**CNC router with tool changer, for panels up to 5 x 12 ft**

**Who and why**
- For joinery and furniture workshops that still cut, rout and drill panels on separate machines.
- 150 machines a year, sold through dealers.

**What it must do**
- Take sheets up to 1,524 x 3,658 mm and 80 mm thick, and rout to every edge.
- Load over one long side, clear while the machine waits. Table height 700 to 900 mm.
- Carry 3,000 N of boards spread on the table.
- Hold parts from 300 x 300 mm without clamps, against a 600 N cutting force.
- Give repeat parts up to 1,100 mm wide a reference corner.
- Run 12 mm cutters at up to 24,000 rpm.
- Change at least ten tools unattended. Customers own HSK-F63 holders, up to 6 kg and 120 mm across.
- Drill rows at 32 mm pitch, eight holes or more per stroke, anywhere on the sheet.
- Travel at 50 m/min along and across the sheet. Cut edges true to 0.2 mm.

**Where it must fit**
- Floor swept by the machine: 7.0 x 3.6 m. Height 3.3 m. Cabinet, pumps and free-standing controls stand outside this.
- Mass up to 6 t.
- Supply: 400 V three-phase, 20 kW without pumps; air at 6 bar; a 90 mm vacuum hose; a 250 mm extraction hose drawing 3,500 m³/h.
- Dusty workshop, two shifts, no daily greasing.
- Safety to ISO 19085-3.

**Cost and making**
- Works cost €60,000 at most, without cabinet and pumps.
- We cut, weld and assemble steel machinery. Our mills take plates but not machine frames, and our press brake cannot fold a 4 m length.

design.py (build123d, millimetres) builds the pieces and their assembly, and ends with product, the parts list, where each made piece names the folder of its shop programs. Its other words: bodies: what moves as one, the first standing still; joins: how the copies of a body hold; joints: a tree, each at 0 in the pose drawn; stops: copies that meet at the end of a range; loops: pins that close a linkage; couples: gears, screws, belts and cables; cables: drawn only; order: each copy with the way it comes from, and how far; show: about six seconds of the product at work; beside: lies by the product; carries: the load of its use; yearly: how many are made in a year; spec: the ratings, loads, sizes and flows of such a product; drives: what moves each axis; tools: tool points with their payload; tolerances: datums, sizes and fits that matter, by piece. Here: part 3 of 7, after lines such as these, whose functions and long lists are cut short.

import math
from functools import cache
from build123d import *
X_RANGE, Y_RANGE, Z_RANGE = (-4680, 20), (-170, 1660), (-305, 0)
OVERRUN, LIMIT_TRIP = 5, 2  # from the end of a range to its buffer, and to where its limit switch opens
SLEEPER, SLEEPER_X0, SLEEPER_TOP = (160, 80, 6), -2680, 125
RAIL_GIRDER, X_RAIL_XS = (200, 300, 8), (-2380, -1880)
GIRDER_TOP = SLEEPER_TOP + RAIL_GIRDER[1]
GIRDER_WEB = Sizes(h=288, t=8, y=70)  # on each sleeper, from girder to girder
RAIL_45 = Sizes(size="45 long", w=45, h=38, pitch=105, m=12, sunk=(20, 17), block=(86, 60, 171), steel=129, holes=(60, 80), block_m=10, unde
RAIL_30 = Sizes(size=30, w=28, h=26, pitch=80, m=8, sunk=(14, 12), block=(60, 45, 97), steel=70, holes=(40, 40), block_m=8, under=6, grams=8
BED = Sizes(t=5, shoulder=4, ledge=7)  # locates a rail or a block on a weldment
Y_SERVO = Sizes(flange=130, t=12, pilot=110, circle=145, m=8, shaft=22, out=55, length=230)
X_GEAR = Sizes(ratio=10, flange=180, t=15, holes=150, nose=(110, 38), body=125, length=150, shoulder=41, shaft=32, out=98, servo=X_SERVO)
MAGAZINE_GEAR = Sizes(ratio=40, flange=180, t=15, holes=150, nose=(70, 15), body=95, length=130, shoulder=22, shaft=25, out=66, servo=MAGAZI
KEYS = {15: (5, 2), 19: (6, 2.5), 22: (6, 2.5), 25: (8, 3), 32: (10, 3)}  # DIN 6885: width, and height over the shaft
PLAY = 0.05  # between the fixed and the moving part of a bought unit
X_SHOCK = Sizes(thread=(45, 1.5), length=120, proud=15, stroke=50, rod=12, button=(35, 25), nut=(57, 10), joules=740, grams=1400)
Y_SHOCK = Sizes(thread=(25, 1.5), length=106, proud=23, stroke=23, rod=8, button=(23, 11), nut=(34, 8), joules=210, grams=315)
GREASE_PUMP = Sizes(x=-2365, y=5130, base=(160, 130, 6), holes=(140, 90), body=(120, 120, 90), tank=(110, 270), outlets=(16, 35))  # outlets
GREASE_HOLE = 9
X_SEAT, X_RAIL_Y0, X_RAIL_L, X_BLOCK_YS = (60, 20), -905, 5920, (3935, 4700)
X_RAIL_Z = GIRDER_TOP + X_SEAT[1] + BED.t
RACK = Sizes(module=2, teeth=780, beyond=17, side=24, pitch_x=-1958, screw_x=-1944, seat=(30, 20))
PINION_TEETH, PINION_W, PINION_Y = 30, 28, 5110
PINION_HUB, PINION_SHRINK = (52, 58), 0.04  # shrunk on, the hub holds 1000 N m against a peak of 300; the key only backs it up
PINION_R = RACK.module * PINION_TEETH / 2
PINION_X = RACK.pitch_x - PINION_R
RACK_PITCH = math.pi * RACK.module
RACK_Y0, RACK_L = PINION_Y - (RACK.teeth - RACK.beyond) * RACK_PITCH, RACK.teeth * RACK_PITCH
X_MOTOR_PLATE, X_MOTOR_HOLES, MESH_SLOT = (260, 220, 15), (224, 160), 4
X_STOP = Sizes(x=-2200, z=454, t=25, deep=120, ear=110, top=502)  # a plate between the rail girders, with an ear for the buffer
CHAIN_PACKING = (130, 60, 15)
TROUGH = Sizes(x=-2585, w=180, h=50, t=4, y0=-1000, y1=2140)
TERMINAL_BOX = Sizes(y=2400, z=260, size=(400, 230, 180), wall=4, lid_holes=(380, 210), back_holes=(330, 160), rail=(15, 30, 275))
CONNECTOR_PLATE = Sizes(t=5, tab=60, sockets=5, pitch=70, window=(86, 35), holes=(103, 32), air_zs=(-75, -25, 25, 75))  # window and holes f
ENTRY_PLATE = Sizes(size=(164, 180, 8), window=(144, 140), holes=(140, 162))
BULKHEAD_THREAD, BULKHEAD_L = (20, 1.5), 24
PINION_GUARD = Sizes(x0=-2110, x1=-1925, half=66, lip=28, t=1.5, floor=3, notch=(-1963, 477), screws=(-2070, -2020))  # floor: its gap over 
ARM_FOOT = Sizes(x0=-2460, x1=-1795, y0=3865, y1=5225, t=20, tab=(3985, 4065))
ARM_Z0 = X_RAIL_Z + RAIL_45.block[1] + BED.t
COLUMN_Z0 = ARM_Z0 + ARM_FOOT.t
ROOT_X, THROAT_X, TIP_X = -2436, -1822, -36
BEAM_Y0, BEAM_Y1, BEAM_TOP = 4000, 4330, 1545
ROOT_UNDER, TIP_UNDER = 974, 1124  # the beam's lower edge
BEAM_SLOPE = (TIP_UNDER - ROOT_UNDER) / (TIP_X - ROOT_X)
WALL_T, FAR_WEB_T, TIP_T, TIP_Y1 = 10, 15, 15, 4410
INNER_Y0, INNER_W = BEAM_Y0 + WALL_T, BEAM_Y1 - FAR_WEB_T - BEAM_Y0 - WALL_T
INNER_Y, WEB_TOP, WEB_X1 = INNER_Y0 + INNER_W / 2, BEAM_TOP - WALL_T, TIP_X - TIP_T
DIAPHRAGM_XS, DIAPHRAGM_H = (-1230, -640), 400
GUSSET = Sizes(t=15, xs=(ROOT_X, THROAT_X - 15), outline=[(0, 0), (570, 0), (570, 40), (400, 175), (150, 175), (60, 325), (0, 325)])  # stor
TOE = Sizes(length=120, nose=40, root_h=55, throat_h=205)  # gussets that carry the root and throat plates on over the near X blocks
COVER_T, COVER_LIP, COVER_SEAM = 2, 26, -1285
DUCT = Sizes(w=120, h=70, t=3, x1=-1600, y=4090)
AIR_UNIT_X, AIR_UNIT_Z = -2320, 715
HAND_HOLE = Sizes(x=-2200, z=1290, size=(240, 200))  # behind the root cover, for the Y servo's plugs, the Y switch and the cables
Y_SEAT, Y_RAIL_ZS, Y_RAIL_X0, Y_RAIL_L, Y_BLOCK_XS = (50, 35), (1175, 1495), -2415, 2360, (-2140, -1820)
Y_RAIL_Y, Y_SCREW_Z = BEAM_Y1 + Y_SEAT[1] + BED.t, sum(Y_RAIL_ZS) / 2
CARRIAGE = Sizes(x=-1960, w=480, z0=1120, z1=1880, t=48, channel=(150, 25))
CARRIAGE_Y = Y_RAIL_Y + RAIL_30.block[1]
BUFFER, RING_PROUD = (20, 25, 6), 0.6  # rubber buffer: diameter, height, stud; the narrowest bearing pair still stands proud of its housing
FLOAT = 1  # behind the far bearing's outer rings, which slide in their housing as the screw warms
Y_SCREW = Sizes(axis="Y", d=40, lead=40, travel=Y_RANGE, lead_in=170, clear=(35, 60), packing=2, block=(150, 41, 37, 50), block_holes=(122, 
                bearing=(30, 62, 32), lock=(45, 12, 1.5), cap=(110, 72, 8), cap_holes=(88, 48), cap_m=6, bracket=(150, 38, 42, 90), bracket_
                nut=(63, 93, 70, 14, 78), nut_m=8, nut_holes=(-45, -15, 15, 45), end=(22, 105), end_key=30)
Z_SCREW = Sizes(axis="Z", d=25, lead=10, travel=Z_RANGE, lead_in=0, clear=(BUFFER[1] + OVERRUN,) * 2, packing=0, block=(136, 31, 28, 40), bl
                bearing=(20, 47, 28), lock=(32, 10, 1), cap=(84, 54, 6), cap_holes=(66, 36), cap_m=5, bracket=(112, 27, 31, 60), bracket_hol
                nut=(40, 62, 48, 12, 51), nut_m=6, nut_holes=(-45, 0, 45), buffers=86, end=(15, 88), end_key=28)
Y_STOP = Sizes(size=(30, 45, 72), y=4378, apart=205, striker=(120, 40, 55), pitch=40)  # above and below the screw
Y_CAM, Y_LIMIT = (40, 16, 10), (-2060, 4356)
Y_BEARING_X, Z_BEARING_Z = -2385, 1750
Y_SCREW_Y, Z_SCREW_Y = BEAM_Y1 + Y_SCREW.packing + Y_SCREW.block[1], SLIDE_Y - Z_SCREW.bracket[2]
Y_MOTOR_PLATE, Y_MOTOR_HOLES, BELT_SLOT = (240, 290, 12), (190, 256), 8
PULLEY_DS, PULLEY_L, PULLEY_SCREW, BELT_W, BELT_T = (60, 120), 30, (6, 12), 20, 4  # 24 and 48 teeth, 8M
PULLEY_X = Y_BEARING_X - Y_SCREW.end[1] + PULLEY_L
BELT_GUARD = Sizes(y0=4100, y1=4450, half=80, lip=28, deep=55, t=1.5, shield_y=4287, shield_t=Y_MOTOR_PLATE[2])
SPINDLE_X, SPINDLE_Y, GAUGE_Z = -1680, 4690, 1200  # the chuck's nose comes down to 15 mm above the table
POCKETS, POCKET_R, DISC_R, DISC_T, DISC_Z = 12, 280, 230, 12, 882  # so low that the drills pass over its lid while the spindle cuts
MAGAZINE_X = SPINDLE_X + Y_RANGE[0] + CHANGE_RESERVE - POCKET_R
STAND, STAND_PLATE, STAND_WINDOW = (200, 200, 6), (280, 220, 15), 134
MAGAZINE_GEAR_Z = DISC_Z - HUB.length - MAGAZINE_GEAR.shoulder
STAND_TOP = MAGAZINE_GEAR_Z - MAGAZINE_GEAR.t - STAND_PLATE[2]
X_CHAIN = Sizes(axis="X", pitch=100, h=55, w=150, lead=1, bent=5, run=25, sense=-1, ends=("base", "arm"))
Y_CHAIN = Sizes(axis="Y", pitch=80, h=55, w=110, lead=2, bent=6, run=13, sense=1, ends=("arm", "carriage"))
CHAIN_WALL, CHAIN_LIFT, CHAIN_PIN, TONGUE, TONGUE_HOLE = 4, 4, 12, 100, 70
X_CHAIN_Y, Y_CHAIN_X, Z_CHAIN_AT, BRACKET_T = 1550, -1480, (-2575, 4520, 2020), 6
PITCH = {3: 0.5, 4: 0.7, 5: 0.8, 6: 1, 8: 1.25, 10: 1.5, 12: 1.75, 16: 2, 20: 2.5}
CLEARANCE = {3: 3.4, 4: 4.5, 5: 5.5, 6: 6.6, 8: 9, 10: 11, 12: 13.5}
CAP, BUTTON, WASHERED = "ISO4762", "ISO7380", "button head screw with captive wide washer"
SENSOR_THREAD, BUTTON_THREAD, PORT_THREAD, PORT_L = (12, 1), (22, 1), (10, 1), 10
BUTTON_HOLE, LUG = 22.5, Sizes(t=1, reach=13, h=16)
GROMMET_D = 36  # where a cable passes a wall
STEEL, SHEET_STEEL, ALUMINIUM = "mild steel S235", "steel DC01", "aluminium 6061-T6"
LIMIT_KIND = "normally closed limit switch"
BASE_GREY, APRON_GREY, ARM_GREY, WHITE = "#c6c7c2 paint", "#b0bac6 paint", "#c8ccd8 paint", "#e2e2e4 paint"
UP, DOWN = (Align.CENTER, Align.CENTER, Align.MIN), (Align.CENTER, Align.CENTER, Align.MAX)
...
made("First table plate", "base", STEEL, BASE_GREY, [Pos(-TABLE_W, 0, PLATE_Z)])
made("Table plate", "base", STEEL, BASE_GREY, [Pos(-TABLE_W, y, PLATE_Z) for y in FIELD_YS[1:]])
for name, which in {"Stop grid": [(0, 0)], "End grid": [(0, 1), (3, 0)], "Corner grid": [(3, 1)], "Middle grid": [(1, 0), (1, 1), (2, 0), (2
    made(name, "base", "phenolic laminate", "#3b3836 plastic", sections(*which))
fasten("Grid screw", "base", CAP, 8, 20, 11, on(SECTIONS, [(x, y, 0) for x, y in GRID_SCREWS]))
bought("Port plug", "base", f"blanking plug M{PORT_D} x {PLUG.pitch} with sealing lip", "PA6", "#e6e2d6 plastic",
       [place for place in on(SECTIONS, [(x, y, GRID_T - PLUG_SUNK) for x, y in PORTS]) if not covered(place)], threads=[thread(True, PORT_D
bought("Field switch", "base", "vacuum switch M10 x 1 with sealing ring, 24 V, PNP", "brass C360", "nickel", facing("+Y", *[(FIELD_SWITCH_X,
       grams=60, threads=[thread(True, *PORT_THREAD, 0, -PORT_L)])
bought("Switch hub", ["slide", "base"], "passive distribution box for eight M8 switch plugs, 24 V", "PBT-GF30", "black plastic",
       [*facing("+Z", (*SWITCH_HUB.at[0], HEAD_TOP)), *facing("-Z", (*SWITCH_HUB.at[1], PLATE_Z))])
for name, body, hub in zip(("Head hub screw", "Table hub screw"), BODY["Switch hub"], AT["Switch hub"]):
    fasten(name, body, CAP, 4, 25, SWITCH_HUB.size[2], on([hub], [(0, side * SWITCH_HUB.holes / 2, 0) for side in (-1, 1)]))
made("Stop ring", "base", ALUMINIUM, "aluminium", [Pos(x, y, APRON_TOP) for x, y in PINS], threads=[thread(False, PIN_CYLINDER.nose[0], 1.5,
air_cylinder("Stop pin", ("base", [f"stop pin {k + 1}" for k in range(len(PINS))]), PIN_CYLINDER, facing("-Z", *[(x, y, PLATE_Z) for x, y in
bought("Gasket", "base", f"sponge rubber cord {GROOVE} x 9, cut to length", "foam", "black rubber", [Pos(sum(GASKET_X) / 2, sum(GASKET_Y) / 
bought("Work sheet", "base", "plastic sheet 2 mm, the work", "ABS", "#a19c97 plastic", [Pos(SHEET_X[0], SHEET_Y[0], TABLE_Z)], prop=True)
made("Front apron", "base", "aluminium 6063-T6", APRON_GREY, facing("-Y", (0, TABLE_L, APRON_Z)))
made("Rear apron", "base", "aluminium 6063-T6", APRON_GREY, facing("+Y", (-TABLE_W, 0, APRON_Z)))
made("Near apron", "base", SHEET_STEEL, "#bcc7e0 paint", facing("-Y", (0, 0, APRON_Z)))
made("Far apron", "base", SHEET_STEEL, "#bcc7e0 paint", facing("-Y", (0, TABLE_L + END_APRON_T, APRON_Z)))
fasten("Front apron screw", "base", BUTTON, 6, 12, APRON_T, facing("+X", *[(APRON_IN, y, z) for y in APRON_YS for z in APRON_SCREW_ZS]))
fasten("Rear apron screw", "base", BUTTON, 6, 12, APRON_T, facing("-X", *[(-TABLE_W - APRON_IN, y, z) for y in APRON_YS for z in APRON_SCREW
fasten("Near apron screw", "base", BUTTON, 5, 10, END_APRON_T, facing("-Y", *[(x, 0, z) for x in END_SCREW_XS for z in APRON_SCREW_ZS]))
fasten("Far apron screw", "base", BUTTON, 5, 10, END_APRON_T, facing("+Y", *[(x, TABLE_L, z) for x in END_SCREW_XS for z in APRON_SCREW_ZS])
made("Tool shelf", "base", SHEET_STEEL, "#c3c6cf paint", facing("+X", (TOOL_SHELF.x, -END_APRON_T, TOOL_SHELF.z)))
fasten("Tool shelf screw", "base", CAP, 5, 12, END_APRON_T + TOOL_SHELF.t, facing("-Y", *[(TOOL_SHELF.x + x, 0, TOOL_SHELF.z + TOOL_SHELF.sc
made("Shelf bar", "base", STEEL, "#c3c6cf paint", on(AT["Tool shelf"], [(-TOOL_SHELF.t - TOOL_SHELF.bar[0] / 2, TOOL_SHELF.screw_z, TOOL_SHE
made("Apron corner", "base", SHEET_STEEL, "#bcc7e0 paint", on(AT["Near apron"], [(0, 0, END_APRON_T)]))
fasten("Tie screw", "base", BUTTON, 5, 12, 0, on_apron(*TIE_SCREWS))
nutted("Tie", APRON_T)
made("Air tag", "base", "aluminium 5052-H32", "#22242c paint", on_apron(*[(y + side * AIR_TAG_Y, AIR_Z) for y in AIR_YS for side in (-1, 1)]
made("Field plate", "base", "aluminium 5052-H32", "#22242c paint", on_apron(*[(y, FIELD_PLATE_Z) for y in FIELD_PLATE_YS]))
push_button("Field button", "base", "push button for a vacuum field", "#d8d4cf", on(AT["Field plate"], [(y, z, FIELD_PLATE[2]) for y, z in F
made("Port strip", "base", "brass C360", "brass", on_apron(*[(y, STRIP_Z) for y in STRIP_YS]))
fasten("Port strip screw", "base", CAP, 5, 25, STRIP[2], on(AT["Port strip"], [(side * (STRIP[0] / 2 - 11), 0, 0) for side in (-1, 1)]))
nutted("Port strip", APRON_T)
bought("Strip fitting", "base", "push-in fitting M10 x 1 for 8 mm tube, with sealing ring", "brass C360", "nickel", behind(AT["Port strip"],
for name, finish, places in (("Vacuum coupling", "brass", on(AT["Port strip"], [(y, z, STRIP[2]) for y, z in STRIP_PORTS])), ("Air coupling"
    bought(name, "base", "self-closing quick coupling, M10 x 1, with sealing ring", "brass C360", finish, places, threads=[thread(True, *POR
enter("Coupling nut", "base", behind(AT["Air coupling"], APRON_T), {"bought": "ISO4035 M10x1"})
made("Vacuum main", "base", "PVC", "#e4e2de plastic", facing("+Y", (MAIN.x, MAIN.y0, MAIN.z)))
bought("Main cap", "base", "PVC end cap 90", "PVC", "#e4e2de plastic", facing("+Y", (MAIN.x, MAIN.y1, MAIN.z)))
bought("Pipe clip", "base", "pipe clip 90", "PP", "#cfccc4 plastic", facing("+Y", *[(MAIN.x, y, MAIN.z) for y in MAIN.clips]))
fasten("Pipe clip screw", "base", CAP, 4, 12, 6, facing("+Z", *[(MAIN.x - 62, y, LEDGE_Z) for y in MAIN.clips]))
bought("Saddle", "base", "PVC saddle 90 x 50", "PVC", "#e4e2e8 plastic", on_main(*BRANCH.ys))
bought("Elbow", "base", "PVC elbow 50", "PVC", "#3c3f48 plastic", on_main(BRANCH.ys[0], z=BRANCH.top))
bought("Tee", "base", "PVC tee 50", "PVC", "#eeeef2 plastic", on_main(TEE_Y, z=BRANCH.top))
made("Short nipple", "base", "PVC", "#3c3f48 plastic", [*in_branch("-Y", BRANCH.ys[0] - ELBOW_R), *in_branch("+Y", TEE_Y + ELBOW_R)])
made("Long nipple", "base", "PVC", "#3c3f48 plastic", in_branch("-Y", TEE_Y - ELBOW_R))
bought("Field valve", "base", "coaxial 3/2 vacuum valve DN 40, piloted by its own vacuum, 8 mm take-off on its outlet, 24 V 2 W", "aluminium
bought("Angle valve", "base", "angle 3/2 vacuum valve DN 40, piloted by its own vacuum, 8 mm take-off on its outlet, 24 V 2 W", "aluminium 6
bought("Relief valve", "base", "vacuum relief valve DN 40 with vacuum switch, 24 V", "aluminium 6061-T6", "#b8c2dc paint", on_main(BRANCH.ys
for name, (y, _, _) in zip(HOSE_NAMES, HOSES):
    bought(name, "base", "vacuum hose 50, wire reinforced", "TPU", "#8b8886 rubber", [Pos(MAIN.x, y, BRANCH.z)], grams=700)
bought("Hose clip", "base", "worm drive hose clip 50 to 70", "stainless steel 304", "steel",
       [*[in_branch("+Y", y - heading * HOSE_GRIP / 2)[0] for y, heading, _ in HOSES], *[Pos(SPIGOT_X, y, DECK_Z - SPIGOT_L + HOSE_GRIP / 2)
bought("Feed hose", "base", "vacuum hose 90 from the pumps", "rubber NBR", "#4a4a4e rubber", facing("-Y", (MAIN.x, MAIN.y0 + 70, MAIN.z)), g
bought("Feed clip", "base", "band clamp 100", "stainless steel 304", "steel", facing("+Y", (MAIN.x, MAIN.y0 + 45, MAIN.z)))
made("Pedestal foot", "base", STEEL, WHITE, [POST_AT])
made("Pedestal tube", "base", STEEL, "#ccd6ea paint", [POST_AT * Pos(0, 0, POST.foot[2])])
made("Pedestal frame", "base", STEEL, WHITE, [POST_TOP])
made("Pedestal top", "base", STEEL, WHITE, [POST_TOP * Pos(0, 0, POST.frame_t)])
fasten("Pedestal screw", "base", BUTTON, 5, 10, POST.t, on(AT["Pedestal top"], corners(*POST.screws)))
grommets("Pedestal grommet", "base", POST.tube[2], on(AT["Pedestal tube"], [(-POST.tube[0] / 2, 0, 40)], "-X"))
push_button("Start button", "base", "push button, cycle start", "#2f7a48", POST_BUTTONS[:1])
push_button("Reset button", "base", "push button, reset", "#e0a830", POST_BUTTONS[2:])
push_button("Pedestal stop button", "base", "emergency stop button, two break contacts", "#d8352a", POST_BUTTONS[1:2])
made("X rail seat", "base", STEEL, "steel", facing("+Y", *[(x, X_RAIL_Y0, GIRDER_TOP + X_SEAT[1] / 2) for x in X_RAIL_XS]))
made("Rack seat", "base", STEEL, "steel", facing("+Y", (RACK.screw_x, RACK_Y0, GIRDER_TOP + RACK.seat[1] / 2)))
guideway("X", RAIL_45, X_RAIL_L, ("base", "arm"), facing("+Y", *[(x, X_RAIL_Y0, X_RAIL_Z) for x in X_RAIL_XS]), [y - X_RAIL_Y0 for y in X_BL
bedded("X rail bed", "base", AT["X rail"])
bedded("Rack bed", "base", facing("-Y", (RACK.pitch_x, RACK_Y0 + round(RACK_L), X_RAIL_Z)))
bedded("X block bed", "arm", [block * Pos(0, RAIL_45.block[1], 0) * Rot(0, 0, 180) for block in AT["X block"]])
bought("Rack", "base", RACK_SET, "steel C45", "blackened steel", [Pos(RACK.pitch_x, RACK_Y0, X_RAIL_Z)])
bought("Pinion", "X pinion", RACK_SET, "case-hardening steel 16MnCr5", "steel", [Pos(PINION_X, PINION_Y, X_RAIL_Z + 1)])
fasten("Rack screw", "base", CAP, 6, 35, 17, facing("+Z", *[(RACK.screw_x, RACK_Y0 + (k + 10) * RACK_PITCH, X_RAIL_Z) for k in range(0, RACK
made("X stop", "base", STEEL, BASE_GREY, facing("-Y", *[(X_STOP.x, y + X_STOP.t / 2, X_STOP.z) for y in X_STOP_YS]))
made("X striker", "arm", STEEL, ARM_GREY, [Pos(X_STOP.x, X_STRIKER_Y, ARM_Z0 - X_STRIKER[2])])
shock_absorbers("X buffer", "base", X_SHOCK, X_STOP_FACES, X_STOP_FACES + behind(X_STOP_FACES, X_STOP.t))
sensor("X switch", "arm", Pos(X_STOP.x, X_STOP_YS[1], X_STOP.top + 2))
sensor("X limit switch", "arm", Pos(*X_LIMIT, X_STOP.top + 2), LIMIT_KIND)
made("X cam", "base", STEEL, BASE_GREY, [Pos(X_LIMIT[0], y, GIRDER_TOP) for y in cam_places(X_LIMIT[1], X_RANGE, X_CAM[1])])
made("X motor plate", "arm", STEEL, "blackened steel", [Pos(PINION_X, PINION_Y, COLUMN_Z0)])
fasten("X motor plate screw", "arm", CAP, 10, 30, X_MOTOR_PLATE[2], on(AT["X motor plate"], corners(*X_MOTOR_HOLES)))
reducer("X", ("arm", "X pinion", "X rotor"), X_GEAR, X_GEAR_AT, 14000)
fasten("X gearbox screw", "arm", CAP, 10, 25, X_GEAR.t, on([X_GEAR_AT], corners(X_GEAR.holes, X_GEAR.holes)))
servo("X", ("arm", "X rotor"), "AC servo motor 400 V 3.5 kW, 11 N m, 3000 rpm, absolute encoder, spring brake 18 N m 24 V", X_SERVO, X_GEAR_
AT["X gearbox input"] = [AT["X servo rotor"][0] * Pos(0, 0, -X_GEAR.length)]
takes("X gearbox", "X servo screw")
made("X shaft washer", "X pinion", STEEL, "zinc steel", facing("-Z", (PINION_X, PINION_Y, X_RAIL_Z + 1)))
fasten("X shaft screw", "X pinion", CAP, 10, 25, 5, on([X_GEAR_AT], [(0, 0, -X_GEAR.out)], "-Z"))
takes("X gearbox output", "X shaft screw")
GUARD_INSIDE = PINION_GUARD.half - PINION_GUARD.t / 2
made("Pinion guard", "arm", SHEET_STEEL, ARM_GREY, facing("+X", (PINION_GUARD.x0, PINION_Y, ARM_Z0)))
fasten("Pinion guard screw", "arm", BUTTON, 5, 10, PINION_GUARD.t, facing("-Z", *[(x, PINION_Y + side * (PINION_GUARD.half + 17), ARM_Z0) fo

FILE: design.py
bought("Pinion greaser", "arm", "greasing brush with M10 x 1 stem", "PA6", "black plastic", facing("+Y", (PINION_X, PINION_Y - GUARD_INSIDE, X_RAIL_Z + RACK.side / 2)), threads=[thread(True, *PORT_THREAD, 0, -PORT_L)])
enter("Greaser nut", "arm", behind(AT["Pinion greaser"], PINION_GUARD.t), {"bought": "ISO4035 M10x1"})
bought("Grease pump", "arm", "grease pump with 1.5 l tank, six metered outlets and level switch, 24 V 30 W", "aluminium A380", "#8d94a0 paint", [Pos(GREASE_PUMP.x, GREASE_PUMP.y, COLUMN_Z0)], grams=4500)
fasten("Grease pump screw", "arm", CAP, 6, 16, GREASE_PUMP.base[2], on(AT["Grease pump"], corners(*GREASE_PUMP.holes)))
# Where the grease lines go down through the arm's foot: beyond each block, and to the pinion.
GREASE_DROPS = [*[(x, y + RAIL_45.block[2] / 2 + 22) for x in X_RAIL_XS for y in X_BLOCK_YS], (PINION_X, PINION_Y - X_MOTOR_PLATE[1] / 2 - 15)]

energy_chain(X_CHAIN, (TROUGH.x, X_CHAIN_Y, SLEEPER_TOP + TROUGH.t + CHAIN_LIFT + X_CHAIN.h / 2), (0, -1, 0), (0, 0, 1))
made("Chain packing", "arm", STEEL, ARM_GREY, [Pos(TROUGH.x, X_CHAIN.end.position.Y + TONGUE_HOLE, ARM_Z0 - CHAIN_PACKING[2])])
chain_screws(X_CHAIN, ARM_Z0 - CHAIN_PACKING[2] - X_CHAIN.end.position.Z - X_CHAIN.h / 2, (16, 16))
nutted("X chain foot", TROUGH.t)

# Every cable ends inside a closed box, whose lid carries the sockets for the cabinet's cables; air passes a tab of the lid, outside the box.
BOX_RAIL_X = X_RAIL_XS[0] - RAIL_GIRDER[0] / 2 - TERMINAL_BOX.rail[0]
BOX_RAIL_YS = [TERMINAL_BOX.y + side * TERMINAL_BOX.back_holes[0] / 2 for side in (-1, 1)]
ENTRY_Y = TERMINAL_BOX.y - TERMINAL_BOX.size[0] / 2
made("Box rail", "base", STEEL, BASE_GREY, [Pos(BOX_RAIL_X + TERMINAL_BOX.rail[0] / 2, y, GIRDER_Z - TERMINAL_BOX.rail[2] / 2) for y in BOX_RAIL_YS])
bought("Terminal box", "base", "die-cast enclosure 400 x 230 x 180 with lid gasket, IP65", "aluminium A380", "#8d94a0 paint", facing("-X", (BOX_RAIL_X, TERMINAL_BOX.y, TERMINAL_BOX.z)))
fasten("Terminal box screw", "base", CAP, 6, 16, TERMINAL_BOX.wall, on(AT["Terminal box"], corners(*TERMINAL_BOX.back_holes)))
bought("Entry plate", "base", "cable entry plate with a gripping grommet for each cable, IP65", "PA6", "black plastic", facing("-Y", (TROUGH.x, ENTRY_Y, TERMINAL_BOX.z)))
fasten("Entry plate screw", "base", WASHERED, 5, 20, ENTRY_PLATE.size[2], on(AT["Entry plate"], corners(*ENTRY_PLATE.holes)))
nutted("Entry plate", TERMINAL_BOX.wall)
made("Connector plate", "base", STEEL, "zinc steel", on(AT["Terminal box"], [(0, 0, TERMINAL_BOX.size[2])]))
fasten("Connector plate screw", "base", CAP, 6, 20, CONNECTOR_PLATE.t, on(AT["Connector plate"], corners(*TERMINAL_BOX.lid_holes)))
takes("Terminal box", "Connector plate screw")
bought("Cabinet socket", "base", "heavy duty multipole socket, size 16 B with four modules, keyed, 400 V 40 A", "aluminium A380", "grey paint",
       [AT["Connector plate"][0] * Pos(CONNECTOR_PLATE.pitch * (CONNECTOR_PLATE.sockets // 2 - k), 0, CONNECTOR_PLATE.t) * Rot(0, 0, 90) for k in range(CONNECTOR_PLATE.sockets)], grams=350)
fasten("Cabinet socket screw", "base", CAP, 4, 10, 5, on(AT["Cabinet socket"], corners(*CONNECTOR_PLATE.holes)))
bought("Air bulkhead", "base", "bulkhead union M20 x 1.5 with push-in ends", "brass C360", "nickel",
       on(AT["Connector plate"], [(-(TERMINAL_BOX.size[0] + CONNECTOR_PLATE.tab) / 2, z, CONNECTOR_PLATE.t) for z in CONNECTOR_PLATE.air_zs]), threads=[thread(True, *BULKHEAD_THREAD, 0, -BULKHEAD_L)])
enter("Bulkhead nut", "base", behind(AT["Air bulkhead"], CONNECTOR_PLATE.t), {"bought": "ISO4035 M20x1.5"})
EARTH_POINTS = facing("-X", (BOX_RAIL_X, BOX_RAIL_YS[0], GIRDER_TOP - 25), (ROOT_X, 4200, COLUMN_Z0 + 35))  # masked when painted
bought("Earth lug", ["base", "arm"], "angled ring terminal M5 for 6 mm2, with toothed face", "copper", "tin", EARTH_POINTS)
fasten("Earth screw", ["base", "arm"], CAP, 5, 8, LUG.t, EARTH_POINTS)


@cache
def make_x_rail_seat():
    with BuildPart() as part:
        Box(*X_SEAT, X_RAIL_L, align=UP)
        tapped("X rail seat", "X rail screw", through=BED.t + X_SEAT[1])
    return part.part


@cache
def make_rack_seat():
    with BuildPart() as part:
        Box(*RACK.seat, round(RACK_L), align=UP)
        tapped("Rack seat", "Rack screw", through=BED.t + RACK.seat[1])
    return part.part


@cache
def make_x_rail_bed():
    return make_bed("X rail bed", "X rail screw", X_SEAT[0] - 1, RAIL_45.w / 2, (0, X_RAIL_L))


@cache
def make_rack_bed():
    return make_bed("Rack bed", "Rack screw", RACK.seat[0], RACK.side - RACK.module, (0, round(RACK_L)))


@cache
def make_x_block_bed():
    w, half = RAIL_45.block[0], RAIL_45.steel / 2
    return make_bed("X block bed", "X block screw", w + BED.ledge, w / 2, (-half, half))


@cache
def make_rack():
    """Lengths butted with a gauge; the origin lies on the pitch line, in a gap."""
    m, lean, root, back = RACK.module, math.tan(math.radians(20)), 2 * RACK.module, RACK.side - RACK.module
    tooth = [(1.25 * m, RACK_PITCH / 4 - 1.25 * m * lean), (-m, RACK_PITCH / 4 + m * lean), (-m, RACK_PITCH * 0.75 - m * lean), (1.25 * m, RACK_PITCH * 0.75 + 1.25 * m * lean)]
    with BuildPart() as part:
        slab((root, back), (0, RACK_L), (0, RACK.side))
        cleared("Rack", "Rack screw", sunk=RACK.side)
        plate([(root, RACK_L), (1.25 * m, RACK_L), *[(x, y + k * RACK_PITCH) for k in range(RACK.teeth) for x, y in tooth][::-1], (1.25 * m, 0), (root, 0)], RACK.side)
    return part.part


@cache
def make_pinion():
    with BuildPart() as part:
        spur_gear(RACK.module, PINION_TEETH, 0, PINION_W)
        rod(PINION_HUB[0], PINION_W, PINION_HUB[1])
        keyed_bore(X_GEAR.shaft, 0, PINION_HUB[1], PINION_SHRINK)
    return part.part


@cache
def make_x_stop():
    s, (x0, x1) = X_STOP, [x + side * RAIL_GIRDER[0] / 2 - X_STOP.x for x, side in zip(X_RAIL_XS, (1, -1))]
    edge, top = SLEEPER_TOP + GIRDER_WEB.h - s.z, s.top - s.z
    with BuildPart() as part:
        with BuildSketch() as outline:
            Polygon((x0, edge - s.deep), (x1, edge - s.deep), (x1, edge), (s.ear / 2, edge), (s.ear / 2, top), (-s.ear / 2, top), (-s.ear / 2, edge), (x0, edge), align=None)
            fillet(outline.vertices().filter_by_position(Axis.X, -s.ear / 2, s.ear / 2), 12)
            Circle(X_SHOCK.thread[0] / 2 + 0.5, mode=CUT)
        extrude(amount=s.t)
    return part.part


@cache
def make_chain_packing():
    with BuildPart() as part:
        pad(CHAIN_PACKING)
        tapped("Chain packing", "X chain head screw", through=CHAIN_PACKING[2])
    return part.part


@cache
def make_x_motor_plate():
    """Slides toward the rack to set the backlash."""
    with BuildPart() as part:
        pad(X_MOTOR_PLATE, 10)
        rod(X_GEAR.nose[0], 0, X_MOTOR_PLATE[2], CUT)
        lead_in(X_GEAR.nose[0], X_MOTOR_PLATE[2])
        tapped("X motor plate", "X gearbox screw", through=X_MOTOR_PLATE[2])
        cleared("X motor plate", "X motor plate screw", slot=MESH_SLOT)
    return part.part


@cache
def make_pinion_guard():
    g = PINION_GUARD
    side, length = [(g.half + g.lip, -g.t / 2), (g.half, -g.t / 2), (g.half, GIRDER_TOP + g.floor + g.t / 2 - ARM_Z0)], g.x1 - g.x0
    with BuildPart() as part:
        folded([*side, *[(-x, y) for x, y in reversed(side)]], g.t, length)
        slab((-g.half - g.t, g.half + g.t), (GIRDER_TOP - ARM_Z0, g.notch[1] - ARM_Z0), (g.notch[0] - g.x0, length), CUT)
        cleared("Pinion guard", "Pinion guard screw")
        bore("Pinion guard", AT["Pinion greaser"], PORT_THREAD[0] + 0.5, g.t)
    return part.part


@cache
def make_pinion_greaser():
    """Its bristles reach into the teeth; drawn ending at their tips."""
    with BuildPart() as part:
        rod(PORT_THREAD[0], -PORT_L, 0)
        hexagon(22, 0, 12)
        rod(20, 12, GUARD_INSIDE - PINION_R - RACK.module - 0.5)
    return part.part


def pump_outlets():
    (pitch, z), y = GREASE_PUMP.outlets, -GREASE_PUMP.body[1] / 2 - 12
    return [(pitch * (k - 2.5), y, z) for k in range(6)]


@cache
def make_grease_pump():
    p = GREASE_PUMP
    with BuildPart() as part:
        pad(p.base)
        pad(p.body, 10)
        rod(p.tank[0], p.body[2], p.tank[1])
        with Locations(*facing("-Y", *pump_outlets())):
            Cylinder(5, 12, align=DOWN)
        cleared("Grease pump", "Grease pump screw")
    return part.part


@cache
def make_box_rail():
    with BuildPart() as part:
        Box(*TERMINAL_BOX.rail, align=UP)
        tapped("Box rail", "Terminal box screw", "Earth screw", through=TERMINAL_BOX.rail[0])
    return part.part


@cache
def make_terminal_box():
    b, (w, h, deep) = TERMINAL_BOX, TERMINAL_BOX.size
    with BuildPart() as part:
        pad(b.size, 8)
        with BuildSketch(Plane.XY.offset(b.wall)):
            Rectangle(w - 2 * b.wall, h - 2 * b.wall)
            with Locations(*corners(*b.lid_holes)):
                Circle(9, mode=CUT)
        extrude(amount=deep, mode=CUT)
        window("Terminal box", AT["Entry plate"], *ENTRY_PLATE.window, b.wall, 4)
        cleared("Terminal box", "Terminal box screw")
        bore("Terminal box", SCREWS["Entry plate screw"].faces, CLEARANCE[5], b.wall)
        tapped("Terminal box", "Connector plate screw")
    return part.part


@cache
def make_entry_plate():
    with BuildPart() as part:
        pad(ENTRY_PLATE.size)
        bore("Entry plate", AT["Entry plate screw"], CLEARANCE[5], ENTRY_PLATE.size[2])
        for line in CABLES:
            for _, (x, y, z), _ in line["through"]:
                if y == ENTRY_Y and x < BOX_RAIL_X:
                    bore("Entry plate", facing("+Y", (x, y, z)), line["d"], ENTRY_PLATE.size[2])
    return part.part


@cache
def make_air_bulkhead():
    with BuildPart() as part:
        rod(BULKHEAD_THREAD[0], -BULKHEAD_L, 16)
        hexagon(27, 0, 7)
        rod(12, -BULKHEAD_L, 16, CUT)
    return part.part


@cache
def make_connector_plate():
    c, (w, h, _) = CONNECTOR_PLATE, TERMINAL_BOX.size
    with BuildPart() as part:
        with BuildSketch():
            with Locations((-c.tab / 2, 0)):
                RectangleRounded(w + c.tab, h, 8)
        extrude(amount=c.t)
        window("Connector plate", AT["Cabinet socket"], *c.window, c.t, 3)
        bore("Connector plate", AT["Air bulkhead"], BULKHEAD_THREAD[0] + 0.5, c.t)
        cleared("Connector plate", "Connector plate screw")
        tapped("Connector plate", "Cabinet socket screw", through=c.t)
    return part.part


@cache
def make_cabinet_socket():
    with BuildPart() as part:
        pad((113, 43, 5), 4)
        slab((-46.5, 46.5), (-21.5, 21.5), (5, 29))
        slab((-41, 41), (-16, 16), (-22, 0))
        slab((-43, 43), (-17, 17), (16, 29), CUT)
        cleared("Cabinet socket", "Cabinet socket screw")
    return part.part


# ================================================================ arm: foot, column and tapered box beam, welded from plate

WALL_H = WEB_TOP - COLUMN_Z0
SOFFIT_TURN, SOFFIT_RISE = math.degrees(math.atan(BEAM_SLOPE)), 5
SOFFIT_L = math.floor((WEB_X1 - THROAT_X - WALL_T * BEAM_SLOPE) * math.hypot(1, BEAM_SLOPE))
CABLE_SLOT_X, ROOT_WINDOW_Z, FAR_WINDOW, TIP_HOLE = -2060, 695, (-2200, 620), (-90, 4270)  # cable ways

made("Arm foot", "arm", STEEL, ARM_GREY, [Pos(ARM_FOOT.x0, ARM_FOOT.y0, ARM_Z0)])
made("Near web", "arm", STEEL, "#d8dbe0 paint", facing("-Y", (ROOT_X, INNER_Y0, COLUMN_Z0)))
made("Far web", "arm", STEEL, ARM_GREY, facing("-Y", (ROOT_X, BEAM_Y1, COLUMN_Z0)))
made("Root plate", "arm", STEEL, ARM_GREY, facing("+X", (ROOT_X, INNER_Y0, COLUMN_Z0)))
made("Throat plate", "arm", STEEL, ARM_GREY, facing("+X", (THROAT_X - WALL_T, INNER_Y0, COLUMN_Z0)))
made("Diaphragm", "arm", STEEL, ARM_GREY, facing("+X", *[(x, INNER_Y0, WEB_TOP - DIAPHRAGM_H) for x in DIAPHRAGM_XS]))
made("Soffit plate", "arm", STEEL, ARM_GREY, [Pos(THROAT_X + WALL_T * BEAM_SLOPE, INNER_Y0, under(THROAT_X) + SOFFIT_RISE) * Rot(0, -SOFFIT_TURN, 0)])
made("Tip plate", "arm", STEEL, "#dcdedc paint", facing("+X", (WEB_X1, BEAM_Y0, TIP_UNDER - 4)))
grommets("Tip grommet", "arm", WALL_T, [Pos(*TIP_HOLE, BEAM_TOP)])
made("Top plate", "arm", STEEL, ARM_GREY, [Pos(ROOT_X, BEAM_Y0 + WALL_T / 2, WEB_TOP)])

made("Gusset", "arm", STEEL, "#8f8e92 paint", facing("+X", *[(x, BEAM_Y1, COLUMN_Z0) for x in GUSSET.xs]))
made("Root toe", "arm", STEEL, ARM_GREY, facing("+X", (ROOT_X, BEAM_Y0, COLUMN_Z0)))
made("Throat toe", "arm", STEEL, ARM_GREY, facing("+X", (THROAT_X - WALL_T, BEAM_Y0, COLUMN_Z0)))
made("Y rail seat", "arm", STEEL, "steel", [Plane((Y_RAIL_X0, BEAM_Y1 + Y_SEAT[1] / 2, z), x_dir=(0, 0, -1), z_dir=(1, 0, 0)).location for z in Y_RAIL_ZS])
made("Cable duct", "arm", STEEL, WHITE, [facing("+X", (ROOT_X, DUCT.y, BEAM_TOP + DUCT.h))[0] * Rot(0, 0, 180)])
COVERS = {"Root cover": (ROOT_X, COVER_SEAM - 0.5), "Tip cover": (COVER_SEAM + 0.5, TIP_X)}
for name, (x0, x1) in COVERS.items():
    made(name, "arm", SHEET_STEEL, ARM_GREY, facing("+X", (x0, BEAM_Y0, BEAM_TOP)))
fasten("Cover screw", "arm", BUTTON, 5, 10, COVER_T, facing("+Z", *[(x0 + 60 + k * (x1 - x0 - 120) / 3, BEAM_Y0 + 17, BEAM_TOP) for x0, x1 in COVERS.values() for k in range(4)]))
bought("Air unit", "arm", "air filter regulator with monitored dump and soft-start valve, 6 bar, 24 V 3 W", "aluminium A380", "#b59a90 paint", facing("-Y", (AIR_UNIT_X, BEAM_Y0, AIR_UNIT_Z)), grams=1200)
fasten("Air unit screw", "arm", CAP, 6, 12, 4, on(AT["Air unit"], [(x, 55, 0) for x in (-72, 72)]))


@cache
def make_arm_foot():
    f = ARM_FOOT
    w, length, tab, (y0, y1) = f.x1 - f.x0, f.y1 - f.y0, TROUGH.x - X_CHAIN.w / 2 - f.x0, [y - f.y0 for y in f.tab]
    with BuildPart() as part:
        with BuildSketch() as outline:
            Polygon((0, 0), (w, 0), (w, length), (0, length), (0, y1), (tab, y1), (tab, y0), (0, y0), align=None)
            fillet(outline.vertices(), 15)
        extrude(amount=f.t)
        bore("Arm foot", AT["X motor plate"], X_GEAR.nose[0] + 10, f.t)
        bore("Arm foot", on(AT["X switch"] + AT["X limit switch"], [(0, 0, 40)]), SENSOR_THREAD[0], 40)
        bore("Arm foot", [Pos(x, y, COLUMN_Z0) for x, y in GREASE_DROPS], GREASE_HOLE, f.t)
        cleared("Arm foot", "X block screw")
        tapped("Arm foot", "X motor plate screw", "Grease pump screw", "Pinion guard screw", through=f.t)
    return part.part


def web(t):
    outline = [(ROOT_X, COLUMN_Z0), (THROAT_X, COLUMN_Z0), (THROAT_X, under(THROAT_X)), (WEB_X1, under(WEB_X1)), (WEB_X1, WEB_TOP), (ROOT_X, WEB_TOP)]
    plate([(x - ROOT_X, z - COLUMN_Z0) for x, z in outline], t)


@cache
def make_near_web():
    with BuildPart() as part:
        web(WALL_T)
        tapped("Near web", "Air unit screw", through=WALL_T)
        bore("Near web", [AT["Air unit"][0] * Pos(0, 15, 0)], 36, WALL_T)
        window("Near web", facing("-Y", (HAND_HOLE.x, BEAM_Y0, HAND_HOLE.z)), *HAND_HOLE.size, WALL_T, 40)
    return part.part


@cache
def make_far_web():
    with BuildPart() as part:
        web(FAR_WEB_T)
        window("Far web", facing("+Y", (FAR_WINDOW[0], BEAM_Y1, FAR_WINDOW[1])), 300, 90, FAR_WEB_T, 30)
        bore("Far web", [AT["Y switch"][0] * Pos(0, 0, 40)], SENSOR_THREAD[0], 40)
        tapped("Far web", "Y housing screw", "Beam curtain screw", through=FAR_WEB_T)
        reamed("Far web", "Y housing dowel", through=FAR_WEB_T)
    return part.part


@cache
def make_root_plate():
    with BuildPart() as part:
        Box(INNER_W, WALL_H, WALL_T, align=CORNER)
        window("Root plate", facing("-X", (ROOT_X, INNER_Y, Y_SCREW_Z - 12)), 160, 190, WALL_T)
        window("Root plate", facing("-X", (ROOT_X, INNER_Y, ROOT_WINDOW_Z)), 240, 200, WALL_T, 30)
        tapped("Root plate", "Y motor plate screw", "Belt shield screw", "Earth screw", through=WALL_T)
    return part.part


@cache
def make_throat_plate():
    with BuildPart() as part:
        Box(INNER_W, WALL_H, WALL_T, align=CORNER)
        bore("Throat plate", facing("+X", (THROAT_X, INNER_Y, Y_SCREW_Z)), 150, WALL_T)
    return part.part


@cache
def make_diaphragm():
    with BuildPart() as part:
        Box(INNER_W, DIAPHRAGM_H, WALL_T, align=CORNER)
        hole([Pos(INNER_W / 2, DIAPHRAGM_H / 2, WALL_T)], 150, WALL_T)
    return part.part


@cache
def make_soffit_plate():
    with BuildPart() as part:
        Box(SOFFIT_L, INNER_W, WALL_T, align=CORNER)
    return part.part


@cache
def make_tip_plate():
    with BuildPart() as part:
        Box(TIP_Y1 - BEAM_Y0, BEAM_TOP - TIP_UNDER + 4, TIP_T, align=CORNER)
        with Locations((0, BEAM_TOP - TIP_UNDER + 4)):
            Box(4, 4, 2 * TIP_T + 2, rotation=(0, 0, 45), mode=CUT)
        tapped("Tip plate", "Guard screw", through=TIP_T)
    return part.part


@cache
def make_top_plate():
    with BuildPart() as part:
        Box(WEB_X1 - ROOT_X, BEAM_Y1 - BEAM_Y0 - WALL_T, WALL_T, align=CORNER)
        window("Top plate", facing("+Z", (CABLE_SLOT_X, DUCT.y, BEAM_TOP)), 260, DUCT.w - 12, WALL_T)
        bore("Top plate", AT["Tip grommet"], GROMMET_D, WALL_T)
        tapped("Top plate", "Cover screw", "Y chain foot screw", through=WALL_T)
    return part.part


@cache
def make_gusset():
    with BuildPart() as part:
        plate(GUSSET.outline, GUSSET.t)
    return part.part


@cache
def make_toe(h):
    with BuildPart() as part:
        plate([(-TOE.length, 0), (0, 0), (0, h), (-TOE.length, TOE.nose)], WALL_T)
    return part.part


@cache
def make_y_rail_seat():
    with BuildPart() as part:
        Box(*Y_SEAT, Y_RAIL_L, align=UP)
        tapped("Y rail seat", "Y rail screw")
    return part.part


@cache
def make_cable_duct():
    with BuildPart() as part:
        channel(DUCT.w, DUCT.h, DUCT.t, DUCT.x1 - ROOT_X)
    return part.part


def cover(name):
    (x0, x1), deep = COVERS[name], BEAM_TOP - ROOT_UNDER
    folded([(COVER_LIP, COVER_T / 2), (-COVER_T / 2, COVER_T / 2), (-COVER_T / 2, -deep - 10)], COVER_T, x1 - x0)
    with BuildSketch(Plane.YZ) as taper:
        Polygon((under(x0) - BEAM_TOP, 0), (under(x1) - BEAM_TOP, x1 - x0), (-deep - 20, x1 - x0), (-deep - 20, 0), align=None)
    extrude(taper.sketch, amount=2 * COVER_T, both=True, mode=CUT)
    cleared(name, "Cover screw")


@cache
def make_root_cover():
    with BuildPart() as part:
        cover("Root cover")
    return part.part


@cache
def make_tip_cover():
    with BuildPart() as part:
        cover("Tip cover")
    return part.part


@cache
def make_air_unit():
    with BuildPart() as part:
        slab((-82, 82), (-25, 70), (0, 4))
        slab((-62, 62), (-15, 45), (4, 62))
        with Locations(*facing("-Y", (-32, -15, 34), (32, -15, 34))):
            Cylinder(21, 65, align=UP)
        with Locations(*facing("+Y", (-32, 45, 34))):
            Cylinder(18, 32, align=UP)
        with Locations((25, 18, 62)):
            Cylinder(22, 16, align=UP)
        slab((12, 52), (45, 78), (16, 50))  # the dump valve's coil
        cleared("Air unit", "Air unit screw")
    return part.part


# ================================================================ ball screw drives: along the z of their frame, with the driven end's housing at 0


def ball_screw(s, frame, bodies, grip, bracket_screw):
    """bodies: the one that carries the housings, the one that the nut moves, and the screw's own. The driven end is dowelled and takes the thrust; the far end floats."""
    axis, fixed, moving, turning = s.axis, *bodies
    (_, foot, top, long), (inner, outer, wide) = s.block, s.bearing
    s.nut_z = -s.clear[0] - s.lead_in - s.bracket[3]
    s.span = s.travel[1] - s.travel[0] + s.bracket[3] + sum(s.clear)
    ends, nut = [frame, frame * Pos(0, 0, -s.span) * Rot(0, 180, 0)], frame * Pos(0, 0, s.nut_z)
    screw, pair = f"ball screw {s.d} x {s.lead}, rolled, with preloaded flange nut and wipers", f"angular contact bearing pair {inner} x {outer} x {wide}, sealed"
    made(f"{axis} housing", fixed, ALUMINIUM, "aluminium", ends)
    fasten(f"{axis} housing screw", fixed, CAP, s.block_m, s.block_screw, s.packing + foot + top - 22, on(ends, [(x, -foot - s.packing, long / 2 + z) for x, z, _ in corners(*s.block_holes)], "+Y"))
    dowelled(f"{axis} housing dowel", fixed, *s.dowel[:2], on([frame], [(side * s.dowel[2] / 2, -foot - s.packing, long / 2 - 4) for side in (-1, 1)], "+Y"))
    bought(f"{axis} bearing outer ring", fixed, pair, "bearing steel 100Cr6", "steel", [end * Pos(0, 0, long - wide + RING_PROUD + gap) for end, gap in zip(ends, (0, FLOAT))])
    bought(f"{axis} bearing inner ring", turning, pair, "bearing steel 100Cr6", "steel", AT[f"{axis} bearing outer ring"])
    made(f"{axis} bearing cap", fixed, STEEL, "blackened steel", on([frame], [(0, 0, long + RING_PROUD)]))
    fasten(f"{axis} cap screw", fixed, CAP, s.cap_m, 16 if s.cap_m < 6 else 20, s.cap[2] + RING_PROUD, on([frame], corners(*s.cap_holes, long)))
    bought(f"{axis} lock nut", turning, f"precision lock nut M{inner} x {s.lock[2]}", "steel C45", "blackened steel", on(AT[f"{axis} bearing inner ring"], [(0, 0, wide)]), threads=[thread(False, inner, s.lock[2], 0, s.lock[1])])
    tip = long + s.lock[1] + 3
    bought(f"{axis} ball screw", turning, screw, "alloy steel 42CrMo4", "steel", [frame], threads=[thread(True, inner, s.lock[2], long - 2, tip), thread(True, inner, s.lock[2], 2 - s.span - long, -s.span - tip)])
    bought(f"{axis} ball nut", moving, screw, "case-hardening steel 16MnCr5", "steel", [nut])
    made(f"{axis} nut bracket", moving, ALUMINIUM, "aluminium", [nut])
    fasten(f"{axis} nut screw", moving, CAP, s.nut_m, 30 if s.nut_m > 6 else 25, s.nut[3], on([nut], [spot for turn in s.nut_holes for spot in ring(s.nut[4], 2, start=turn)], "-Z"))
    fasten(f"{axis} nut bracket screw", moving, CAP, 8, bracket_screw, grip, on([nut], [(x, s.bracket[2], s.bracket[3] / 2 + z) for x, z, _ in corners(*s.bracket_holes)], "+Y"))


@cache
def make_housing(s):
    (w, foot, top, long), (_, outer, wide), name = s.block, s.bearing, f"{s.axis} housing"
    with BuildPart() as part:
        slab((-w / 2, w / 2), (-foot, top), (0, long))
        rod(outer - 8, 0, long, CUT)
        rod(outer, long - wide + RING_PROUD, long, CUT)
        lead_in(outer, long)
        cleared(name, f"{s.axis} housing screw", sunk=25)
        tapped(name, f"{s.axis} cap screw")
        located(name, f"{s.axis} housing dowel")
        if s is Z_SCREW:
            bore(name, AT["Z buffer"][:2], BUFFER[2], 11)
            bore(name, AT["Z buffer"][:2], core(BUFFER[2]), 13)
    return part.part


def race(s, gap=0):
    """The line between the rings; the two rows of balls are drawn as ribs."""
    (inner, outer, wide), r = s.bearing, sum(s.bearing[:2]) / 4 - 1.5 + gap
    return [(r, 0), *[(r + rib, z * wide + side * gap) for mid in (0.25, 0.75) for rib, z, side in ((0, mid - 0.1, -1), (3, mid - 0.1, -1), (3, mid + 0.1, 1), (0, mid + 0.1, 1))], (r, wide)]


@cache
def make_outer_ring(s):
    with BuildPart() as part:
        turned(*race(s, PLAY), (s.bearing[1] / 2, s.bearing[2]), (s.bearing[1] / 2, 0))
    return part.part


@cache
def make_inner_ring(s):
    with BuildPart() as part:
        turned(*race(s), (s.bearing[0] / 2, s.bearing[2]), (s.bearing[0] / 2, 0))
    return part.part


@cache
def make_bearing_cap(s):
    with BuildPart() as part:
        pad(s.cap)
        rod(s.bearing[1] - 8, 0, s.cap[2], CUT)
        cleared(f"{s.axis} bearing cap", f"{s.axis} cap screw")
    return part.part


@cache
def make_lock_nut(s):
    d, h, _ = s.lock
    with BuildPart() as part:
        turned((s.bearing[0] / 2, 0), (d / 2 - 3, 0), (d / 2, 2), (d / 2, h), (s.bearing[0] / 2, h))
        with PolarLocations(d / 2, 4):
            Box(4, 5, 2 * h, mode=CUT)
    return part.part


def make_ball_screw(s):
    """The ball track is left plain."""
    long, (inner, _, wide) = s.block[3], s.bearing
    shoulder, tip = long - wide + RING_PROUD, long + s.lock[1] + 3
    with BuildPart() as part:
        rod(s.d, -s.span - shoulder - FLOAT, shoulder)
        rod(inner, -s.span - tip, tip)
        rod(s.end[0], tip, s.end[1])
        key(s.end[0], s.end[1] - s.end_key + 2, s.end[1] - 2)
    return part.part


def make_ball_nut(s):
    d, flange, flats, t, _ = s.nut
    with BuildPart() as part:
        with BuildSketch():
            Circle(flange / 2)
            Rectangle(flange, flats, mode=Mode.INTERSECT)
        extrude(amount=-t)
        rod(d, 0, s.bracket[3] - 2)
        rod(s.d + 2 * PLAY, -t, s.bracket[3], CUT)
        cleared(f"{s.axis} ball nut", f"{s.axis} nut screw")
    return part.part


def make_nut_bracket(s):
    w, foot, top, long = s.bracket
    with BuildPart() as part:
        slab((-w / 2, w / 2), (-foot, top), (0, long))
        rod(s.nut[0] + 0.1, 0, long, CUT)
        lead_in(s.nut[0] + 0.1, 0, -1)
        tapped(f"{s.axis} nut bracket", f"{s.axis} nut screw", f"{s.axis} nut bracket screw")
    return part.part


# ================================================================ Y axis: along the beam's far face, driven through a toothed belt at the root

guideway("Y", RAIL_30, Y_RAIL_L, ("arm", "carriage"), [seat * Pos(0, Y_SEAT[1] / 2 + BED.t, 0) for seat in AT["Y rail seat"]], [x - Y_RAIL_X0 for x in Y_BLOCK_XS], 35, 40, 32)
bedded("Y rail bed", "arm", AT["Y rail"])
ball_screw(Y_SCREW, Plane((Y_BEARING_X, Y_SCREW_Y, Y_SCREW_Z), x_dir=(0, 0, 1), z_dir=(-1, 0, 0)).location, ("arm", "carriage", "Y screw"), 32, 50)
made("Y packing", "arm", SHEET_STEEL, "steel", on(AT["Y housing"], [(0, -Y_SCREW.block[1] - Y_SCREW.packing, Y_SCREW.block[3] / 2)], "+Y"))
sensor("Y switch", "arm", facing("-Y", (Y_BEARING_X + 80, BEAM_Y1 + 3, Y_SCREW_Z + 60))[0])
Y_STOP_ZS, Y_STOP_GAP = [Y_SCREW_Z + side * Y_STOP.apart / 2 for side in (-1, 1)], Y_STOP.striker[0] / 2 + OVERRUN + shock_reach(Y_SHOCK)
Y_STOP_FACES = [place for end, side, way in zip(Y_RANGE, (-1, 1), ("+X", "-X")) for place in facing(way, *[(CARRIAGE.x + end + side * Y_STOP_GAP, Y_STOP.y, z) for z in Y_STOP_ZS])]
made("Y stop", "arm", STEEL, ARM_GREY, facing("+Y", *[(place.position.X, BEAM_Y1, place.position.Z) for place in behind(Y_STOP_FACES, Y_STOP.size[0] / 2)]))
shock_absorbers("Y buffer", "arm", Y_SHOCK, Y_STOP_FACES, Y_STOP_FACES)
made("Y striker", "carriage", STEEL, "zinc steel", facing("-Y", *[(CARRIAGE.x, CARRIAGE_Y, z) for z in Y_STOP_ZS]))
fasten("Y striker screw", "carriage", CAP, 10, 30, 12, on(AT["Y striker"], [(k * Y_STOP.pitch, 0, 0) for k in (-1, 0, 1)], "-Z"))
Y_CAM_Z = Y_RAIL_ZS[0] - Y_SEAT[0] / 2 - Y_CAM[2]
made("Y cam", "arm", STEEL, "steel", [Pos(x, Y_LIMIT[1], Y_CAM_Z) for x in cam_places(Y_LIMIT[0], Y_RANGE, Y_CAM[0])])
sensor("Y limit switch", "carriage", facing("-Z", (*Y_LIMIT, Y_CAM_Z - 2))[0], LIMIT_KIND)
Y_MOTOR_AT = facing("+X", (ROOT_X, INNER_Y, Y_SCREW_Z))[0]
made("Y motor plate", "arm", STEEL, "blackened steel", facing("-X", (ROOT_X, INNER_Y, Y_SCREW_Z)))
fasten("Y motor plate screw", "arm", CAP, 8, 20, Y_MOTOR_PLATE[2], on(AT["Y motor plate"], corners(*Y_MOTOR_HOLES)))
servo("Y", ("arm", "Y rotor"), "AC servo motor 400 V 2 kW, 6.4 N m, 3000 rpm, absolute encoder, spring brake 12 N m 24 V", Y_SERVO, Y_MOTOR_AT, 11000)
PULLEY_SEATS = {"Motor pulley": (PULLEY_DS[0], Y_SERVO.shaft), "Screw pulley": (PULLEY_DS[1], Y_SCREW.end[0])}
bought("Motor pulley", "Y rotor", "toothed pulley 8M, 24 teeth, with keyway and set screw hole", "steel C45", "blackened steel", [Y_MOTOR_AT * Pos(0, 0, PULLEY_X - PULLEY_L - ROOT_X)])
bought("Screw pulley", "Y screw", "toothed pulley 8M, 48 teeth, with keyway and set screw hole", "aluminium 7075-T6", "aluminium", [AT["Y ball screw"][0] * Pos(0, 0, Y_SCREW.end[1] - PULLEY_L)])

for name, (d, shaft) in PULLEY_SEATS.items():
    (m, length), key_top = PULLEY_SCREW, shaft / 2 + KEYS[shaft][1]
    PIECES[name]["threads"] = [{"male": False, "d": m, "pitch": PITCH[m], "from": [d / 2, 0, PULLEY_L / 2], "to": [key_top + 0.3, 0, PULLEY_L / 2]}]
    enter(f"{name} set screw", BODY[name], on(AT[name], [(key_top + length, 0, PULLEY_L / 2)], "+X"), {"bought": f"ISO4026 M{m}x{length}"})
bought("Y belt", "arm", "toothed belt 8M, 20 wide, 712 long", "rubber CR", "black rubber", facing("+X", (PULLEY_X - (PULLEY_L + BELT_W) / 2, INNER_Y, Y_SCREW_Z)))
GUARD_FACE = ROOT_X - Y_MOTOR_PLATE[2]
made("Belt guard", "arm", SHEET_STEEL, ARM_GREY, facing("+Y", (GUARD_FACE, BELT_GUARD.y0, Y_SCREW_Z)))
made("Belt guard end", "arm", SHEET_STEEL, ARM_GREY, on(AT["Belt guard"], [(0, 0, -BELT_GUARD.t), (0, 0, BELT_GUARD.y1 - BELT_GUARD.y0)]))
fasten("Belt guard screw", "arm", BUTTON, 5, 10, BELT_GUARD.t, facing("-X", *[(GUARD_FACE, INNER_Y + y, Y_SCREW_Z + side * (BELT_GUARD.half + 17)) for y in (-40, 90) for side in (-1, 1)]))
made("Belt shield", "arm", STEEL, ARM_GREY, facing("-X", (ROOT_X, (BELT_GUARD.shield_y + BELT_GUARD.y1) / 2, Y_SCREW_Z)))
fasten("Belt shield screw", "arm", BUTTON, 5, 20, BELT_GUARD.shield_t, facing("-X", *[(ROOT_X, BELT_GUARD.shield_y + 12, Y_SCREW_Z + z) for z in (-66, 66)]))
energy_chain(Y_CHAIN, (Y_CHAIN_X, DUCT.y, BEAM_TOP + CHAIN_LIFT + Y_CHAIN.h / 2), (1, 0, 0), (0, 0, 1))
chain_screws(Y_CHAIN, CHAIN_LIFT, (12, 12))


@cache
def make_y_packing():
    """Made up with shim foil, it sets the screw parallel to the rails."""
    s = Y_SCREW
    with BuildPart() as part:
        pad((s.block[0], s.block[3], s.packing), 3)
        hole(facing("+Z", *corners(*s.block_holes, s.packing)), CLEARANCE[s.block_m], s.packing)
        bore("Y packing", on(DOWELS["Y housing dowel"].middles, [(0, 0, s.dowel[1] / 2)]), CLEARANCE[s.dowel[0]], s.dowel[1])
    return part.part


@cache
def make_y_rail_bed():
    return make_bed("Y rail bed", "Y rail screw", RAIL_30.w + 2 * BED.ledge, RAIL_30.w / 2, (0, Y_RAIL_L))


@cache
def make_y_stop():
    with BuildPart() as part:
        Box(*Y_STOP.size, align=UP)
        bore("Y stop", Y_STOP_FACES[:1], Y_SHOCK.thread[0], Y_STOP.size[0])
    return part.part


@cache
def make_y_striker():
    with BuildPart() as part:
        Box(*Y_STOP.striker, align=UP)
        tapped("Y striker", "Y striker screw")
    return part.part


@cache
def make_y_motor_plate():
    """Slides away from the screw to tension the belt."""
    with BuildPart() as part:
        pad(Y_MOTOR_PLATE, 10)
        rod(Y_SERVO.pilot, 0, Y_MOTOR_PLATE[2], CUT)
        lead_in(Y_SERVO.pilot, 0, -1)
        tapped("Y motor plate", "Y servo screw", "Belt guard screw", through=Y_MOTOR_PLATE[2])
        cleared("Y motor plate", "Y motor plate screw", slot=BELT_SLOT)
    return part.part


def make_pulley(d, shaft):
    """Teeth left plain."""
    rim = (PULLEY_L - BELT_W) / 2 - 1
    with BuildPart() as part:
        rod(d, 0, PULLEY_L)
        for z in (0, PULLEY_L - rim):
            rod(d + 2 * BELT_T, z, z + rim)
        keyed_bore(shaft, 0, PULLEY_L)
        hole(facing("+X", (d / 2, 0, PULLEY_L / 2)), PULLEY_SCREW[0], d / 2)
    return part.part


def two_circles(r0, r1, apart, mode=Mode.ADD):
    """In a sketch: circles at the origin and along x, joined by their outer tangents."""
    sine = (r0 - r1) / apart
    touch = [(x + r * sine, r * math.sqrt(1 - sine**2)) for x, r in ((0, r0), (apart, r1))]
    Polygon(*[(x, -y) for x, y in touch], *reversed(touch), align=None, mode=mode)
    Circle(r0, mode=mode)
    with Locations((apart, 0)):
        Circle(r1, mode=mode)


@cache
def make_y_belt():
    with BuildPart() as part:
        with BuildSketch():
            two_circles(*[d / 2 + BELT_T for d in PULLEY_DS], Y_SCREW_Y - INNER_Y)
            two_circles(*[d / 2 for d in PULLEY_DS], Y_SCREW_Y - INNER_Y, CUT)
        extrude(amount=BELT_W)
    return part.part


@cache
def make_belt_guard():
    g = BELT_GUARD
    side = [(g.t / 2, g.half + g.lip), (g.t / 2, g.half), (g.deep, g.half)]
    with BuildPart() as part:
        folded([*side, *[(x, -y) for x, y in reversed(side)]], g.t, g.y1 - g.y0)
        cleared("Belt guard", "Belt guard screw")
    return part.part


@cache
def make_belt_shield():
    """Shuts the guard from behind, round the bearing cap; as thick as the motor plate, so that no slit stays under the guard's edge."""
    g, (high, wide, _) = BELT_GUARD, Y_SCREW.cap
    with BuildPart() as part:
        pad((g.y1 - g.shield_y, 2 * g.half, g.shield_t))
        window("Belt shield", facing("-X", (ROOT_X - g.shield_t, Y_SCREW_Y, Y_SCREW_Z)), wide + 4, high + 4, g.shield_t, 5)
        cleared("Belt shield", "Belt shield screw")
    return part.part


@cache
def make_belt_guard_end():
    g = BELT_GUARD
    with BuildPart() as part:
        with BuildSketch() as outline:
            with Locations((g.t, 0)):
                Rectangle(g.deep - g.t / 2, 2 * g.half + g.t, align=(Align.MIN, Align.CENTER))
            fillet(outline.vertices(), 2 * g.t)
        extrude(amount=g.t)
    return part.part


# ================================================================ magazine: a disc behind the column; the spindle, its hood raised, slides tools into the forks

MAGAZINE_AT = facing("-Z", (MAGAZINE_X, SPINDLE_Y, MAGAZINE_GEAR_Z))[0] * Rot(0, 0, 180)
POCKET_AT = [Pos(MAGAZINE_X, SPINDLE_Y, 0) * Rot(0, 0, 360 * k / POCKETS) * Pos(POCKET_R, 0, 0) for k in range(POCKETS)]
made("Magazine stand", "arm", STEEL, ARM_GREY, [Pos(MAGAZINE_X, SPINDLE_Y, COLUMN_Z0)])
made("Stand plate", "arm", STEEL, ARM_GREY, [Pos(MAGAZINE_X, SPINDLE_Y, STAND_TOP)])
reducer("Magazine", ("arm", "magazine", "magazine rotor"), MAGAZINE_GEAR, MAGAZINE_AT, 7000)
fasten("Magazine gearbox screw", "arm", CAP, 10, 30, MAGAZINE_GEAR.t, on(AT["Stand plate"], corners(MAGAZINE_GEAR.holes, MAGAZINE_GEAR.holes, STAND_PLATE[2])))
